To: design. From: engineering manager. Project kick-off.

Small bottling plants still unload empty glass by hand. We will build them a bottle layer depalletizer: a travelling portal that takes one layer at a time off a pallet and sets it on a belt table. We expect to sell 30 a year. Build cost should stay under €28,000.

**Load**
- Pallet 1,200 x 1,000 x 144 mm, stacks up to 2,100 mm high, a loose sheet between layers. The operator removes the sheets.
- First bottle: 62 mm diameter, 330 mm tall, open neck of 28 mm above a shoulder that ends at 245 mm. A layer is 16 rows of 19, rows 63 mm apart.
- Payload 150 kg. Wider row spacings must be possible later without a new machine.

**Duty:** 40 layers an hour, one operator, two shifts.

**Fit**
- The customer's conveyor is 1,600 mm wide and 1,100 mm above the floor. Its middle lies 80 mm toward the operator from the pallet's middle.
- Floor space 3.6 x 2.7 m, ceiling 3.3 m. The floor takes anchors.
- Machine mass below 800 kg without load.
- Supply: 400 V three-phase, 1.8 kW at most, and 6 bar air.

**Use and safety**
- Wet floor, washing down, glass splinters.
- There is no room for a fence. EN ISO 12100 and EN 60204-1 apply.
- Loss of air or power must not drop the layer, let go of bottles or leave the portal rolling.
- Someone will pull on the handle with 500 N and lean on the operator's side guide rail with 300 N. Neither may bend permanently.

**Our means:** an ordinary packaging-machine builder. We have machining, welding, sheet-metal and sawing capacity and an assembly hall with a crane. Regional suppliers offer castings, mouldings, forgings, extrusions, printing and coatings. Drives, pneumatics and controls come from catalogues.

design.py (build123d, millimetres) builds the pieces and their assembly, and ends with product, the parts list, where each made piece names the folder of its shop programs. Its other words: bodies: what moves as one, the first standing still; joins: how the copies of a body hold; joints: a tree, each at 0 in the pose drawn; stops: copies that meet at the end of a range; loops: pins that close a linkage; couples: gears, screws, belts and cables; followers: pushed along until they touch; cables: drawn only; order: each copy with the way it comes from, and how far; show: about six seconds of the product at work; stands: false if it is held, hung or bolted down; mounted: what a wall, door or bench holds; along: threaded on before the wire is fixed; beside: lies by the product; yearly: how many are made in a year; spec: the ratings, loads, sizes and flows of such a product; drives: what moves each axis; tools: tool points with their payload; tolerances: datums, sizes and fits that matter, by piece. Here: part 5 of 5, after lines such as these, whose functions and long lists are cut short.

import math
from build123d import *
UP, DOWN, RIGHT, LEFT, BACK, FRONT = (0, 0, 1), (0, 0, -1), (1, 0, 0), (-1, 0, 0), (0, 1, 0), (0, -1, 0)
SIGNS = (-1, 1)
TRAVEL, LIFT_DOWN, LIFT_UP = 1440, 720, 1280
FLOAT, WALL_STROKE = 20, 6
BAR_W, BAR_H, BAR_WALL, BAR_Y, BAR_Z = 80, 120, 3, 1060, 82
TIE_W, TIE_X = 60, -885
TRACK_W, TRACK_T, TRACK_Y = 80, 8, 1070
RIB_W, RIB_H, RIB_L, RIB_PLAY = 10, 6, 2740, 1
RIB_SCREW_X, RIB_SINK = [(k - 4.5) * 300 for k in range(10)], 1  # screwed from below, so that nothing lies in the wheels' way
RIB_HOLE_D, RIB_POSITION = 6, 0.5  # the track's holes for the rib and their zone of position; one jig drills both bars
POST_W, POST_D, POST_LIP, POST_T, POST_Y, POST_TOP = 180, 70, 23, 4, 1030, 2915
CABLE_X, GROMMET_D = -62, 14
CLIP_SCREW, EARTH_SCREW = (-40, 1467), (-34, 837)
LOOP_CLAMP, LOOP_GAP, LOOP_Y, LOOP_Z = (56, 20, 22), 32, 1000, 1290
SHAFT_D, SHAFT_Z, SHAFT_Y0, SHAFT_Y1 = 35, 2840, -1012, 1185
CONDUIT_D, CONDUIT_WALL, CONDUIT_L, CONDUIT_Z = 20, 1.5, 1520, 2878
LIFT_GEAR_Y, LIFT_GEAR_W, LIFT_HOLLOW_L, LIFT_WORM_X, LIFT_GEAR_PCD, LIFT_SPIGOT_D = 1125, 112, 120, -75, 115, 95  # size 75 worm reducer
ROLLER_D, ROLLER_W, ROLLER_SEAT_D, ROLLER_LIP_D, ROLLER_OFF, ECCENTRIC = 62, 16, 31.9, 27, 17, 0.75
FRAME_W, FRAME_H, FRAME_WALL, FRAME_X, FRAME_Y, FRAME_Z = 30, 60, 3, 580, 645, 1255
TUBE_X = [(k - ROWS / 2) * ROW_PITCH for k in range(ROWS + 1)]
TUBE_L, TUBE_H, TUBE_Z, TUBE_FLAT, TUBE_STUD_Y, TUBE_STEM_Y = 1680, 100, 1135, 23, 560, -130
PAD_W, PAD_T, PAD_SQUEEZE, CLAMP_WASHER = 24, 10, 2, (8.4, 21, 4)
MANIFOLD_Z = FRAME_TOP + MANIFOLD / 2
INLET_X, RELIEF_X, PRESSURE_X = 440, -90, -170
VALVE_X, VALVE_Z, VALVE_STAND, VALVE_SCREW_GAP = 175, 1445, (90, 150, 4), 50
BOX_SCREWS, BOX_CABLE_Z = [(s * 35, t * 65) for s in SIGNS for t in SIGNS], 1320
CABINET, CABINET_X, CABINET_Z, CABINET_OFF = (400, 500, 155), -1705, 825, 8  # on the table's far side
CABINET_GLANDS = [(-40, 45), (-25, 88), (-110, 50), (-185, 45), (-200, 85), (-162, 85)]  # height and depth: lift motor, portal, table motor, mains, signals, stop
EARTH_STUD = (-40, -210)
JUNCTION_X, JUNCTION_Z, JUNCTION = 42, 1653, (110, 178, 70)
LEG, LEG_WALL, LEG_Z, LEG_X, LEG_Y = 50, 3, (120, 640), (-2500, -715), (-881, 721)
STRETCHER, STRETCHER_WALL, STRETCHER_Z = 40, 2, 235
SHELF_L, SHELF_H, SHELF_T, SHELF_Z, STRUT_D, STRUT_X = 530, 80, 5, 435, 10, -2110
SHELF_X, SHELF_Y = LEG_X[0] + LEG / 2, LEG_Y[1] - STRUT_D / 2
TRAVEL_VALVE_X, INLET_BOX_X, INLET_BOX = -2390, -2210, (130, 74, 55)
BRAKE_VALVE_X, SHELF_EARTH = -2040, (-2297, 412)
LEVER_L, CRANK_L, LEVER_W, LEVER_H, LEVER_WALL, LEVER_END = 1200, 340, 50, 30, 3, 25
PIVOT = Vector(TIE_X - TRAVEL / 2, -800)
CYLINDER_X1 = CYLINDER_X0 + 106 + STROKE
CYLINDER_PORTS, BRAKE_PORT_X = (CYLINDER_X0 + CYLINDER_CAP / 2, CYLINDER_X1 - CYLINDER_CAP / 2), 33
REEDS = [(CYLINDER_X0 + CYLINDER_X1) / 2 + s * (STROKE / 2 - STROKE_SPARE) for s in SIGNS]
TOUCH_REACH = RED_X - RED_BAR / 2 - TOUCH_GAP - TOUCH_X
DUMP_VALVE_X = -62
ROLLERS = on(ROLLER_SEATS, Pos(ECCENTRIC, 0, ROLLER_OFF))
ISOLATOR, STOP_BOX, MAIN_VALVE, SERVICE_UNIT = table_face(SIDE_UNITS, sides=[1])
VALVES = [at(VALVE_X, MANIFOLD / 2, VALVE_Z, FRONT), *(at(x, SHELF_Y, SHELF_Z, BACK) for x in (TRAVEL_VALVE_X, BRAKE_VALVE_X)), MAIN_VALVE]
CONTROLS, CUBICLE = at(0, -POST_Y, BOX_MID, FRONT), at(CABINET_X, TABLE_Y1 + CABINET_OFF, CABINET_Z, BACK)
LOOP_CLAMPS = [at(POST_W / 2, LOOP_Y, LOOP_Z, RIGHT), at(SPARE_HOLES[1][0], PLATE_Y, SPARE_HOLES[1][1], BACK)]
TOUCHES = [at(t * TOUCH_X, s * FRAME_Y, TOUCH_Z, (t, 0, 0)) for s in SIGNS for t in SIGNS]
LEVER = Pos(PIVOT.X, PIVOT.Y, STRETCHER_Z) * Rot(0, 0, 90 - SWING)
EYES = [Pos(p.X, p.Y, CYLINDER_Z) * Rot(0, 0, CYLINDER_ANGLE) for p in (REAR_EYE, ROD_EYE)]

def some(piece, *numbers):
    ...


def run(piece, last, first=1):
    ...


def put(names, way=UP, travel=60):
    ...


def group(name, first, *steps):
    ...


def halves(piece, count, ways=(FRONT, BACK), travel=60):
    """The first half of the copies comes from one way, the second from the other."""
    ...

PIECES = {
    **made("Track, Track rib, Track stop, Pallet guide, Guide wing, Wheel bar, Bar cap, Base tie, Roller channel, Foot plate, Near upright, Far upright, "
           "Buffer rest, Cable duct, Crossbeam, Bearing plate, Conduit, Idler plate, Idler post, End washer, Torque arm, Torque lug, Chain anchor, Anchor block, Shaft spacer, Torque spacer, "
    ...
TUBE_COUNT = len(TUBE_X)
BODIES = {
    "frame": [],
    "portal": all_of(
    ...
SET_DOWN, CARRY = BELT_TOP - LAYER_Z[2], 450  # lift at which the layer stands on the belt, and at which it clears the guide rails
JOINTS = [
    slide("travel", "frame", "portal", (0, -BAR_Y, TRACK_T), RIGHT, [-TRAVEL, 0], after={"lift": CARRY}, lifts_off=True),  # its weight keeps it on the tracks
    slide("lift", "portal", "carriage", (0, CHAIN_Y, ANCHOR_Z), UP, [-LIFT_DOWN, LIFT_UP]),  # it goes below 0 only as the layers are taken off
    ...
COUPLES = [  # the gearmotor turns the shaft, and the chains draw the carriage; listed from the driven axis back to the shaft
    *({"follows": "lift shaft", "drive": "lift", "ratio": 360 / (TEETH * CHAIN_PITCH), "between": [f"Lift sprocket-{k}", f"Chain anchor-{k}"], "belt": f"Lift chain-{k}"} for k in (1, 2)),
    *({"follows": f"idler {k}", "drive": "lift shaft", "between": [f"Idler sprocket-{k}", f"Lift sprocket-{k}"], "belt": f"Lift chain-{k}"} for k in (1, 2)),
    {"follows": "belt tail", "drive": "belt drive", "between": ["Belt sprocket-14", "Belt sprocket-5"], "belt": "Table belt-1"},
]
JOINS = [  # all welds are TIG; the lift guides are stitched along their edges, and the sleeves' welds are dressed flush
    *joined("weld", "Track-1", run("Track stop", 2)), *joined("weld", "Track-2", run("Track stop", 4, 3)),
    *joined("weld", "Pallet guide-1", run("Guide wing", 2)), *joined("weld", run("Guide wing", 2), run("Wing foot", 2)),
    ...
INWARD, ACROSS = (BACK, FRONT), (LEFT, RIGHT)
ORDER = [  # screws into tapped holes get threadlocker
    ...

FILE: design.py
    group("head", run("Head side tube", 2), put([*run("Head end tube", 2), "Head middle tube-1"]), *halves("Hanger sleeve", 4), put("@manifold"), put(run("Sensor tab", 4)),
          put(run("Cheek bracket", 6), DOWN), put(run("Side cheek", 2), DOWN, 120), put(run("Sleeve liner", 4)),
          *halves("Frame plug", 6, ACROSS), put(some("Frame plug", 7, 8), FRONT), put(some("Frame plug", 9, 10), BACK),
          put(run("Comb nut", 2), BACK), put(run("Comb nut", 6, 3), FRONT),
          put("Pitch comb-1", BACK), put(run("Pitch comb", 3, 2), FRONT), put(run("Hand screw", 2), BACK), put(run("Hand screw", 6, 3), FRONT),
          put(run("Carrier bar", TUBE_COUNT), FRONT, 1600), *halves("Carrier plug", 2 * TUBE_COUNT), put(run("Landing bar", 2), DOWN, 200),
          *({"put": [f"@clamp rail {k}"], "path": [[0, 0, -2 * PAD_SQUEEZE], [0, 240 * s, 0]]} for k, s in enumerate(SIGNS, 1)),
          put(run("Clamp bolt", 8), UP, 150), *(put(run(piece, 8), DOWN, 130) for piece in ("Clamp sleeve", "Clamp washer", "Clamp nut")),
          put(run("Gripper tube", TUBE_COUNT) + run("Tube walls", 2), DOWN, 200), put(run("Tube nut", 2 * TUBE_COUNT)),
          put(run("Hose fitting", TUBE_COUNT), FRONT), put("@grip valve", FRONT), put(run("Valve screw", 2), FRONT), put("Head terminal box-1", BACK), put(some("Junction screw", 5, 6), BACK),
          put(["Inlet fitting-1", "Relief valve-1", "Pressure switch-1"]), put("Grip regulator-1", FRONT),
          put(some("Contact sensor", 1, 3), RIGHT), put(some("Contact sensor", 2, 4), LEFT), put(some("Sensor nut", 1, 4, 5, 8), LEFT), put(some("Sensor nut", 2, 3, 6, 7), RIGHT),
          put(run("Hanger rod", 4), UP, 120), put(run("Large washer", 4), DOWN, 70), put(run("Lock nut", 4), DOWN, 60),
          put("@bar 1"), put("@bar 2"), put(run("Hanger screw", 4), UP, 80), put("@slider 1", FRONT), put("@slider 2", BACK), *halves("Flange bolt", 12, INWARD)),
    *(put(name, RIGHT, 1300) for name in ("Pallet-1", "Bottle layer-1", "Separator sheet-1", "Bottle layer-2", "Separator sheet-2", "Bottle layer-3")),
    put("@head", UP, 2000), put("Loop clamp-2", BACK), put("Loop bolt-2", BACK), put("Loop nut-2", FRONT),

    # Crossbeam, chains and lift drive
    group("cross shaft", "Cross shaft-1", put("Catch key-1", RIGHT, 20)),
    group("beam", "Crossbeam-1", put([*run("Bearing plate", 2), "Conduit-1"], DOWN, 130), put(some("Lift buffer", 2, 4), DOWN), put(run("Buffer nut", 2)),
          put(["Safety catch-1", "Safety catch hub-1"], BACK), put(["Shaft bearing housing-1", "Shaft bearing insert-1"], FRONT),
          *({"put": run("Shaft bearing bolt", 4 * k, 4 * k - 3), "path": [[0, 100 * way[1], 0], [0, 0, -200]]} for k, way in enumerate(INWARD, 1)),
          *halves("Shaft bearing nut", 8, travel=90), put("@cross shaft", FRONT, 2300), put(run("Shaft bearing set screw", 2), DOWN, 12),
          put(run("Sprocket key", 2), RIGHT, 20), *halves("Lift sprocket", 2, travel=240), put(run("Sprocket set screw", 2), DOWN, 100)),
    put("@beam", UP, 200), *halves("Beam nut", 8, (RIGHT, LEFT), 15), *halves("Beam bolt", 8, ACROSS),
    *({"put": [chain], "in_place": "wound"} for chain in run("Lift chain", 2)), *halves("Chain keeper", 2, INWARD, 80), *halves("Keeper bolt", 4, INWARD),
    group("lift drive", ["Lift gearmotor-1", "Lift encoder-1", "Lift gear output-1"], put("Torque arm-1", FRONT), put(run("Arm bolt", 4), FRONT)),
    put("Shaft spacer-1", BACK, 200), put("Lift key-1", RIGHT, 20), put("@lift drive", BACK, 200), put("Torque spacer-1", RIGHT, 80), put("Lug bolt-1", FRONT), put("Lug nut-1", BACK),
    put("End washer-1", BACK), put("Wedge washer-1", BACK), put("End bolt-1", BACK),
]


def cable(d, finish, *legs):
    """A cable through corners that are rounded at three and a half diameters; each leg is a body and its corners."""
    corners = [(body, Vector(*p)) for body, *points in legs for p in points]
    ways = [(b - a).normalized() for (_, a), (_, b) in zip(corners, corners[1:])]
    through = []
    for (body, p), before, after in zip(corners, [ways[0], *ways], [*ways, ways[-1]]):
        cut = 3.5 * d * math.tan(math.radians(before.get_angle(after)) / 2)
        through += [[body, list(p - before * cut), list(before)], [body, list(p + after * cut), list(after)]] if cut > 1 else [[body, list(p), list(after)]]
    return {"d": d, "finish": finish, "through": through}


def looped(first, *others):
    """Runs of one cable with a free bend between each and the next."""
    return {**first, "through": [point for part in (first, *others) for point in part["through"]]}


def inside(place, *points):
    return [tuple((place * Pos(*p)).position) for p in points]


def over_base(x, level):
    """From the far upright along its wheel bar and the base tie."""
    return [(x, BUNDLE_Y, 168 + level), (TIE_X, BUNDLE_Y, 168 + level), (TIE_X, 680, 168 + level)]


def along_lever(level):
    """From the base tie in a slack arch to the lever, along that, and to the table's near corner."""
    z, side = STRETCHER_Z + level, LEVER_W / 2 + 7
    return (["portal", (TIE_X - 110, 540, z), (TIE_X - 110, 330, z + 210)],
            ["lever", *inside(LEVER, (LEVER_L - 120, side, level), (200, side, level))],
            ["frame", (PIVOT.X - 260, LEG_Y[0] + 34, z), (CORNER_X, LEG_Y[0] + 34, z)])


def to_cabinet(level, gland, *points):
    """Along the end stretcher, up behind the far leg, and through a gland to points in the cabinet."""
    x, y, z = CORNER_X + 11, 790 + level, STRETCHER_Z + level
    return ["frame", (CORNER_X, 540, z), (x, 660, z + 50), (x, y, z + 50), (RISER_X, y, z + 50), (RISER_X, y, CABINET_Z + gland[0]), *inside(CUBICLE, (330, *gland), *points)]


def from_strip(x, gland):
    """From the terminal strip out through a gland."""
    return inside(CUBICLE, (x, -135, 45), (x, *gland), (330, *gland))


def down_leg(y, top, foot):
    return [(RISER_X + 25, y, top), (RISER_X + 25, y, foot)]


def sensor_lead(place, *points):
    return cable(4, SHEATH, ["head", *inside(place, (0, 0, TOUCH_REACH - 60), (0, 0, -70)), *points])


def head_loop(d, finish, side, down_from, *onward):
    """Hangs between the two loop clamps, 1700 long for a rise of 1390."""
    (x0, y0, z0), (x1, y1, z1) = (inside(clamp, (side * LOOP_GAP / 2, 0, LOOP_CLAMP[2] / 2))[0] for clamp in LOOP_CLAMPS)
    lane = 243 - 7 * side
    return looped(cable(d, finish, ["portal", *down_from, (x0, y0, z0 + 70 - 20 * side), (x0, y0, 560)]),
                  cable(d, finish, ["portal", (x1, y1, 560)], ["carriage", (x1, y1, z1 - 40), (x1, y1, z1 + 70), (x1, 870, z1 + 70), (lane, 730, z1 + 20), (lane, 200, z1 + 20)], ["head", *onward]))


def on_cylinder(*point):
    return inside(EYES[0], point)[0]


def wire(d, *points, finish="black plastic"):
    """A lead in the cabinet, in the cabinet's own coordinates."""
    return cable(d, finish, ["frame", *inside(CUBICLE, *points)])


def panel_wire(start, end, lane, depth):
    """From one device's terminals along a lane between the rails to another's."""
    return wire(4, (*start, depth), (start[0], lane, depth), (end[0], lane, depth), (*end, depth))


BUNDLE_Y, SHEATH, HOSE, EARTH = POST_Y + 50, "grey plastic", "light grey plastic", "green plastic"
CORNER_X, RISER_X, SHELF_BACK = LEG_X[0] + 34, LEG_X[0] - 45, SHELF_Y + 17
LIFT_GLAND, PORTAL_GLAND, TABLE_GLAND, MAINS_GLAND, SIGNAL_GLAND, STOP_GLAND = CABINET_GLANDS

# Supply rails
#   400 V three-phase, fused at 16 A by the building: isolator -> mains cable 5G2.5 -> terminal strip -> two breakers; with the isolator off, the whole cabinet is dead
#   24 V DC, 2.5 A, current-limited, from the power supply behind the lift's breaker: PLC, safety relay, contactor coils, valves, fan, encoder, sensors, buttons (1.6 A)
#   Earth: isolator -> table stud -> portal stud; terminal strip -> cabinet stud -> door stud; each motor by a core of its cable
#   Air: main air valve -> service unit (filter, 6 bar, soft start, dump) -> travel valve -> cylinder; from the travel valve's tee -> brake valve -> rod brake,
#     and -> air unit -> head loop -> grip regulator (0.6 bar) -> grip valve -> manifold (relief at 1 bar) -> tubes, which fill in about 5.5 s and empty in 6 s;
#     the grip valve's pilot and the ejector take 6 bar ahead of the grip regulator
# Lift motor (2.6 A, peak 4 A): breaker -> inverter -> terminal strip -> motor cable 7G1.5
# Its brake: breaker -> inverter's brake relay -> brake contactor -> terminal strip -> motor cable
# Table motor (0.45 A, start 2 A): breaker -> contactor -> table cable 4G1.5
# Travel, brake and dump valves: safety relay -> PLC outputs -> terminal strip -> signal cable -> supply box -> their leads; the reed switches report by the same cable
# Encoder, limit sensors, safety catch, selectors and buttons: terminal strip -> portal cable 32 x 0.25 -> head junction box -> their leads and the control cable
# Grip valve, ejector, pressure switch and the four contact sensors: head junction box -> head loop -> head terminal box -> their leads
# Both emergency stops, the safety catch and the enabling button go from the terminal strip to the safety relay. It cuts the inverter's safe torque off, the brake
# contactor and the travel and brake valves, and on a stop the table contactor and the dump valve too; it watches both contactors. The grip valve stays as it is,
# and its check valve keeps the tubes full. The fan hangs on the power supply.
# The machine has no fence: travel and lift run only while a selector and the enabling button are both held. The rod brake stops the loaded portal within 70,
# and opens only once the centred travel valve has filled both sides of the piston. Travel needs the carrying height, or 50 above a higher pick, by the encoder,
# which takes its zero from the upper limit sensor. Lowering needs a reed switch, and venting all four contact sensors. The lift slows to 50 mm/s from 100 above
# each layer and the belt; any one contact sensor stops it, after 5 of the float's 20, and it stands after 13.
CABLES = [
    cable(8, SHEATH, ["portal", (CABLE_X + 15, -1120, 1310), (CABLE_X, -1070, BOX_CABLE_Z), (CABLE_X, -998, BOX_CABLE_Z), (CABLE_X, -998, 1370), (CABLE_X, -1019, 1440), (CABLE_X, -1019, 1815),
                      (CABLE_X, -1036, 1900), (CABLE_X, -1036, 2740), (CABLE_X, -1019, 2825), (-52, -1015, 2907), (-50, -900, 2907), (-80, -790, CONDUIT_Z), (-80, 790, CONDUIT_Z),
                      (-50, 900, 2907), (-52, 1015, 2907), (CABLE_X, 1019, 2825), (CABLE_X, 1019, 1800), (CABLE_X, 998, 1710), (CABLE_X, 998, JUNCTION_Z),
                      (CABLE_X, 1065, JUNCTION_Z), (JUNCTION_X - JUNCTION[0] / 2, 1065, JUNCTION_Z)]),  # control cable
    cable(11, SHEATH, ["portal", (50, LIFT_GEAR_Y, 2520), (50, LIFT_GEAR_Y, 2400), (-38, 1037, 2200), (-38, 1037, 700), (-38, BUNDLE_Y, 590), *over_base(-38, 1)],
          *along_lever(1), to_cabinet(1, LIFT_GLAND, (86, *LIFT_GLAND), (86, -85, 45))),  # lift motor
    cable(6, SHEATH, ["portal", (LIFT_WORM_X, LIFT_GEAR_Y, 2350), (LIFT_WORM_X, LIFT_GEAR_Y, 2280), (12, 1080, 2000), (12, 1080, 1742)]),  # encoder
    cable(4, SHEATH, ["portal", (-64, -915, SHAFT_Z), (-82, -915, SHAFT_Z), (-80, -800, CONDUIT_Z - 6), (-80, 790, CONDUIT_Z - 6), (-42, 900, 2905), (-42, 975, 2905), (-12, 1005, 2905),
                      (-12, 1045, 2905), (40, 1045, 2870), (40, 1045, 2800), (20, 1040, 2740), (20, 1040, 1742)]),  # safety catch
    cable(11, SHEATH, ["portal", (JUNCTION_X, BUNDLE_Y, 1564), *over_base(JUNCTION_X, -11)],
          *along_lever(-11), to_cabinet(-11, PORTAL_GLAND, (140, *PORTAL_GLAND), (42, -25, 110), (42, -110, 110), (42, -110, 67.5))),  # portal cable
    cable(6, SHEATH, ["portal", (-102, 987, 2634), (-102, 987, 2380), (-96, 1050, 2290), (0, 1050, 2000), (0, 1060, 1742)]),  # upper limit sensor
    cable(6, SHEATH, ["portal", (-102, 987, 370), (-102, 987, 335), (-150, 987, 335), (-150, 987, 600), (-110, 1060, 760), (10, 1060, 900), (10, 1060, 1564)]),  # lower limit sensor
    cable(11, SHEATH, ["frame", *from_strip(60, MAINS_GLAND), *inside(ISOLATOR, (0, -258, 12), (0, -40, 12))]),  # mains
    cable(6, SHEATH, ["frame", *from_strip(40, STOP_GLAND), *inside(STOP_BOX, (0, -235, 12), (0, -40, 12))]),  # emergency stop at the outfeed
    cable(7, SHEATH, ["frame", *from_strip(20, SIGNAL_GLAND), *down_leg(802, 620, 462), (INLET_BOX_X, 802, 462), (INLET_BOX_X, SHELF_Y + INLET_BOX[2], 462)]),  # signals
    cable(9, SHEATH, ["frame", (-2570, -1085, 1173), (-2570, -1085, 1120), (-2640, -960, 1090), (-2640, -925, 900), (-2515, -840, 760), (-2515, -844, 400),
                      (CORNER_X, -820, 300), (CORNER_X, -740, STRETCHER_Z - 22)], to_cabinet(-22, TABLE_GLAND, (144.5, *TABLE_GLAND))),  # table motor
    cable(4, EARTH, ["frame", *inside(ISOLATOR, (25, -40, 4), (25, -450, 4)), (SHELF_EARTH[0], 754, 448), (SHELF_EARTH[0], SHELF_Y + 3, SHELF_EARTH[1] + 7)]),  # earth of the table
    cable(4, EARTH, ["portal", (EARTH_SCREW[0], -1023, EARTH_SCREW[1] - 7), (-76, -1016, 760), (-76, -1016, 120), (-800, -1016, 120), (-840, -1000, 148), (-921, -970, 148),
                     (-921, -940, 120), (-921, 600, 120), (-960, 620, 200)],
          *along_lever(21), ["frame", (CORNER_X, 600, STRETCHER_Z + 21), (SHELF_EARTH[0], 725, 330), (SHELF_EARTH[0], SHELF_Y + 3, SHELF_EARTH[1] - 7)]),  # earth of the portal
    cable(12, HOSE, ["frame", *inside(MAIN_VALVE, (-35, 0, 15)), *inside(SERVICE_UNIT, (38, 0, 15))]),  # main valve to service unit
    cable(10, HOSE, ["frame", *inside(SERVICE_UNIT, (DUMP_VALVE_X, -25, 25), (DUMP_VALVE_X, -255, 25)), *down_leg(788, 685, SHELF_Z),
                     (TRAVEL_VALVE_X, 788, SHELF_Z), (TRAVEL_VALVE_X, SHELF_Y + 18, SHELF_Z)]),  # air supply
    cable(6, HOSE, ["frame", *inside(VALVES[1], (-13, 0, 30), (-13, 0, 64)), *inside(VALVES[2], (0, 0, 64), (0, 0, 18))]),  # air to the brake valve
    cable(6, HOSE, ["frame", *inside(VALVES[2], (12, -14, 30), (12, -14, 62)), (CORNER_X + 24, 778, 421), (CORNER_X + 24, 720, 340), (LEG_X[0], 620, 270), (LEG_X[0], -200, 270)],
          ["cylinder", on_cylinder(CYLINDER_X1 + BRAKE_PORT_X, 100, 0), on_cylinder(CYLINDER_X1 + BRAKE_PORT_X, 41, 0)]),  # rod brake
    cable(10, HOSE, ["portal", (-124, 1028, 1610), (-124, BUNDLE_Y, 1610), *over_base(-124, 13)], *along_lever(13),
          ["frame", (CORNER_X, 620, STRETCHER_Z + 13), (TRAVEL_VALVE_X, SHELF_BACK, 330), (TRAVEL_VALVE_X, SHELF_BACK, 401)]),  # air to the portal
    *(cable(8, HOSE, ["frame", (TRAVEL_VALVE_X + port, SHELF_BACK, 413), (TRAVEL_VALVE_X + port, SHELF_BACK, 350), (LEG_X[0] + lane, 620, 260), (LEG_X[0] + lane, -200, 260)],
            ["cylinder", on_cylinder(x, 90, 52), on_cylinder(x, 9, 52)]) for port, lane, x in zip((-22, 22), (-10, 10), CYLINDER_PORTS)),  # cylinder hoses
    *(cable(4, SHEATH, ["frame", (INLET_BOX_X - 50, 735 + lane, 398), (INLET_BOX_X - 50, 735 + lane, 360), (LEG_X[0] + lane, 600, 258), (LEG_X[0] + lane, -220, 258)],
            ["cylinder", on_cylinder(x, 80, 0), on_cylinder(x, 35, 0)]) for lane, x in zip((-2, 3), REEDS)),  # reed switches
    *(cable(4, SHEATH, ["frame", (INLET_BOX_X - 65, y, 455), (TRAVEL_VALVE_X + x, y, 455), (TRAVEL_VALVE_X + x, SHELF_Y + 26, 455)]) for x, y in ((56, 758), (-56, 764))),  # travel valve
    cable(4, SHEATH, ["frame", (INLET_BOX_X + 65, 758, 455), (BRAKE_VALVE_X + 56, 758, 455), (BRAKE_VALVE_X + 56, SHELF_Y + 26, 455)]),  # brake valve
    cable(4, SHEATH, ["frame", *inside(SERVICE_UNIT, (DUMP_VALVE_X - 13, 42, 20), (-95, 42, 20), (-95, -243, 20)), *down_leg(776, 697, 468), (-2330, 750, 468), (INLET_BOX_X - 65, 750, 468)]),  # dump valve
    head_loop(8, SHEATH, 1, [(75, 1085, 1564), (75, 1085, 1370)], (175, 110, 1365), (175, 49, 1365)),  # head signals
    head_loop(10, HOSE, -1, [(-108, 1028, 1638), (-108, 1120, 1638), (-108, 1120, 1460), (101, 1120, 1410)], (250, -130, 1410), (VALVE_X, -130, VALVE_Z), (VALVE_X, -67, VALVE_Z)),  # head air
    cable(4, HOSE, ["head", (155, -50, 1457), (139, -50, 1457), (139, -15, 1457)]),  # pilot air
    cable(6, HOSE, ["head", (155, -58, 1436), (100, -58, 1436), (100, -58, 1372), (149, -58, 1372), (149, -12, 1372)]),  # air to the ejector
    cable(4, SHEATH, ["head", (111, -4, 1392), (94, -4, 1392), (94, 26, 1388), (135, 26, 1388)]),  # ejector's coil
    sensor_lead(TOUCHES[0], (-110, -FRAME_Y, 1318), (52, -FRAME_Y, 1318), (52, -600, 1318), (52, -520, 1258), (52, -190, 1258), (40, -60, 1362), (40, 42, 1362), (135, 42, 1362)),
    sensor_lead(TOUCHES[1], (115, -FRAME_Y, 1318), (115, -600, 1318), (115, -520, 1258), (115, -190, 1258), (84, -60, 1362), (84, 32, 1362), (135, 32, 1362)),
    sensor_lead(TOUCHES[2], (-110, FRAME_Y, 1318), (115, FRAME_Y, 1318), (115, 600, 1318), (115, 520, 1258), (115, 190, 1258), (143, 90, 1362), (143, 49, 1362)),
    sensor_lead(TOUCHES[3], (178, 520, 1258), (178, 190, 1258), (208, 90, 1362), (208, 49, 1362)),
    cable(4, SHEATH, ["head", (PRESSURE_X, 0, 1405), (PRESSURE_X, 0, 1425), (40, 0, 1425), (100, 30, 1375), (135, 30, 1375)]),  # pressure switch
    *(cable(4, SHEATH, ["head", (VALVE_X + s * 30, 32, 1395), (VALVE_X + s * 30, 32, 1415), (VALVE_X + s * 58, 32, 1440), (VALVE_X + s * 58, 32, 1465), (VALVE_X + s * 58, 11, 1465)]) for s in SIGNS),  # valve coils
    cable(14, "white plastic", ["head", (VALVE_X, -2, 1411), (VALVE_X, -2, 1358), (340, 0, 1358), (340, 0, 1495), (INLET_X, 0, 1495), (INLET_X, 0, 1385)]),  # valve to manifold
    *(cable(8, "#1f6b66 plastic", ["head", (x, -37, MANIFOLD_Z), (x, -48, MANIFOLD_Z), (x, TUBE_STEM_Y, 1368), (x, TUBE_STEM_Y, 1273)]) for x in TUBE_X),  # one hose to each tube
    panel_wire((-6, -85), (-41, -65), -40, 45),  # terminal strip to breakers
    panel_wire((-52, -65), (-82, -65), -45, 60),  # between the breakers
    panel_wire((-98, -65), (-135, -55), -35, 60),  # breaker to power supply
    panel_wire((-88, -65), (120, 38.5), 20, 30),  # breaker to inverter
    panel_wire((-30, -65), (115, -71), -48, 30),  # breaker to contactor
    panel_wire((125, 181.5), (67, 175), 215, 35),  # braking resistor
    panel_wire((-145, -55), (-110, 60), 0, 45),  # 24 V to the PLC
    panel_wire((-62, 60), (-30, 60), 32, 60),  # PLC to safety relay
    panel_wire((22, -85), (-24, 60), 6, 48),  # stop and enabling channels to the safety relay
    panel_wire((-16, 60), (32, -85), -2, 24),  # safety relay to terminal strip: the valves' 24 V
    panel_wire((0, 60), (120, 38.5), 20, 75),  # safe torque off
    panel_wire((-8, 60), (125, -71), -10, 68),  # safety relay to table contactor
    panel_wire((-6, 160), (30, 149), 185, 60),  # safety relay to brake contactor
    panel_wire((110, 38.5), (45, 71), 8, 64),  # inverter's brake relay to brake contactor
    panel_wire((22, 71), (54, -85), -16, 36),  # brake contactor to terminal strip
    panel_wire((150, 38.5), (70, -85), 0, 24),  # inverter to terminal strip
    panel_wire((-70, 60), (145, 38.5), 14, 42),  # PLC to inverter
    panel_wire((-80, 60), (132, -71), -10, 55),  # PLC to table contactor
    panel_wire((-95, 60), (10, -85), -22, 38),  # PLC to terminal strip
    wire(3, (-148, -55, 70), (-148, -15, 70), (-168, -15, 70)),  # fan
    wire(4, (-5, -135, 35), (-5, -180, 35), (*EARTH_STUD, 16), finish=EARTH),  # earth of the cabinet
    wire(4, (*EARTH_STUD, 16), (130, -225, 70), (130, -225, 120), (*EARTH_STUD, CABINET[2] - 16), finish=EARTH),  # earth of the door, with slack
    *(cable(2, "black plastic", ["portal", *inside(CONTROLS, *points)]) for points in (  # the control cable's cores, from block to block
        [(-17, 30, 90), (17, 30, 90)], [(-32, 12, 90), (-32, -16, 90)], [(32, 12, 90), (32, -16, 90)], [(3, 66, 56), (31, 66, 56)],
        [(-32, 20, 76.5), (-32, 20, 56), (-12, 20, 56), (-12, 41.5, 56)], [(22, -30, 76.5), (22, -30, 56), (22, 0, 56), (41.5, 0, 56)])),
]

product = {
    "name": "Bottle layer depalletizer with travelling portal",
    "yearly": 30,
    "pieces": PIECES,
    "bodies": BODIES,
    "joins": JOINS,
    "joints": JOINTS,
    "couples": COUPLES,

    "loops": [{"between": ["piston", "lever"], "at": list(EYES[1].position), "axis": list(UP)},
              {"between": ["portal", "roller 13"], "type": "slot", "along": list(BACK), "at": list((ROLLERS[-1] * Pos(0, 0, ROLLER_W / 2)).position), "axis": list(UP)}],
    "followers": [{"joint": f"plunger {k}", "between": [f"Buffer plunger-{k}", f"Track stop-{k}"], "toward": -1} for k in range(1, 5)],
    "stops": [{"joint": "travel", "at": -TRAVEL, "between": ["Travel buffer-1", "Track stop-1"]}, {"joint": "travel", "at": 0, "between": ["Travel buffer-2", "Track stop-2"]},
              {"joint": "lift", "at": -LIFT_DOWN, "between": ["Striker pad-1", "Lift buffer-1"]}, {"joint": "lift", "at": LIFT_UP, "between": ["Striker pad-2", "Lift buffer-2"]},
              {"joint": "float", "at": 0, "between": ["Hanger sleeve-1", "Large washer-1"]}, {"joint": "float", "at": FLOAT, "between": ["Hanger sleeve-1", "Hanger rod-1"]},
              {"joint": "release", "at": CARRY - SET_DOWN, "between": ["Bottle layer-3", "Table belt-1"]}],
    "drives": [
        # 50 bore at 6 bar pulls 990 N and pushes 1180 N, through a lever of 340 to 1200; rolling takes 50 N
        {"joint": "travel", "by": ["Cylinder barrel-1", "Cylinder rod-1"], "rated": 250, "peak": 280, "speed": 300},
        # 7.5 N m x 30 x 0.75 = 169 N m on a sprocket radius of 43.2, at 47 rpm; head and layer weigh 3000 N
        {"joint": "lift", "by": ["Lift gearmotor-1", "Lift gear output-1"], "rated": 3900, "peak": 5800, "speed": 210, "brake": True},
        # 0.6 bar (1 bar at most) on 304 necks, each over 20 x 40
        *({"joint": f"grip {side}", "by": ["Gripper tube-1", f"Tube walls-{k}"], "rated": 14500, "peak": 24000, "speed": 1} for side, k in (("left", 1), ("right", 2))),
        # the reducer's rating, which 0.82 N m x 300 x 0.45 just gives; the torque limiter slips at the peak; 4.7 rpm gives 2.6 m/min
        {"joint": "belt drive", "by": ["Table gearmotor-1", "Table gear output-1"], "rated": 110, "peak": 160, "speed": 28},
    ],
    "tools": [{"on": "Head middle tube-1", "at": [0, 0, TUBE_Z], "payload_kg": 150}],
    "cables": CABLES,
    "order": ORDER,
    "tolerances": {name: {"features": [{"at": [x, y, RIB_H / 3], "position": RIB_POSITION} for x in RIB_SCREW_X]}
                   for name, y in (("Track", BAR_Y - TRACK_Y), ("Track rib", 0))},
    "show": [{"move": {"lift": CARRY}, "seconds": 1},
             {"move": {"travel": -TRAVEL}, "seconds": 2},
             {"move": {"lift": SET_DOWN}, "seconds": 1},
             {"move": {"grip left": -WALL_STROKE, "grip right": -WALL_STROKE}, "seconds": 0.5},
             {"move": {"lift": CARRY, "release": CARRY - SET_DOWN}, "seconds": 1},
             {"move": {"belt drive": 28}, "seconds": 1, "steady": True}],
    "stands": False,  # tracks and table are anchored; the portal stands free on its wheels
    "mounted": [*run("Track", 2), "Pallet guide-1", *run("Levelling foot", 4)],  # the floor anchors, M8 and M12, belong to the building
    "beside": ["Pallet-1"],  # it stands on the floor between the tracks, against the pallet guide
    "spec": {"grams": 645000, "volts": 400, "watts": 1800,
             "loads": [{"on": "Handle-1", "newtons": 500}, {"on": "Near guide rail-1", "newtons": 300, "way": list(BACK)}],
             "flows": [{"of": "air", "bar": 0.6, "in": [INLET_X, 0, MANIFOLD_Z + 45], "out": [0, -30, MANIFOLD_Z], "bore": 5}]},
}
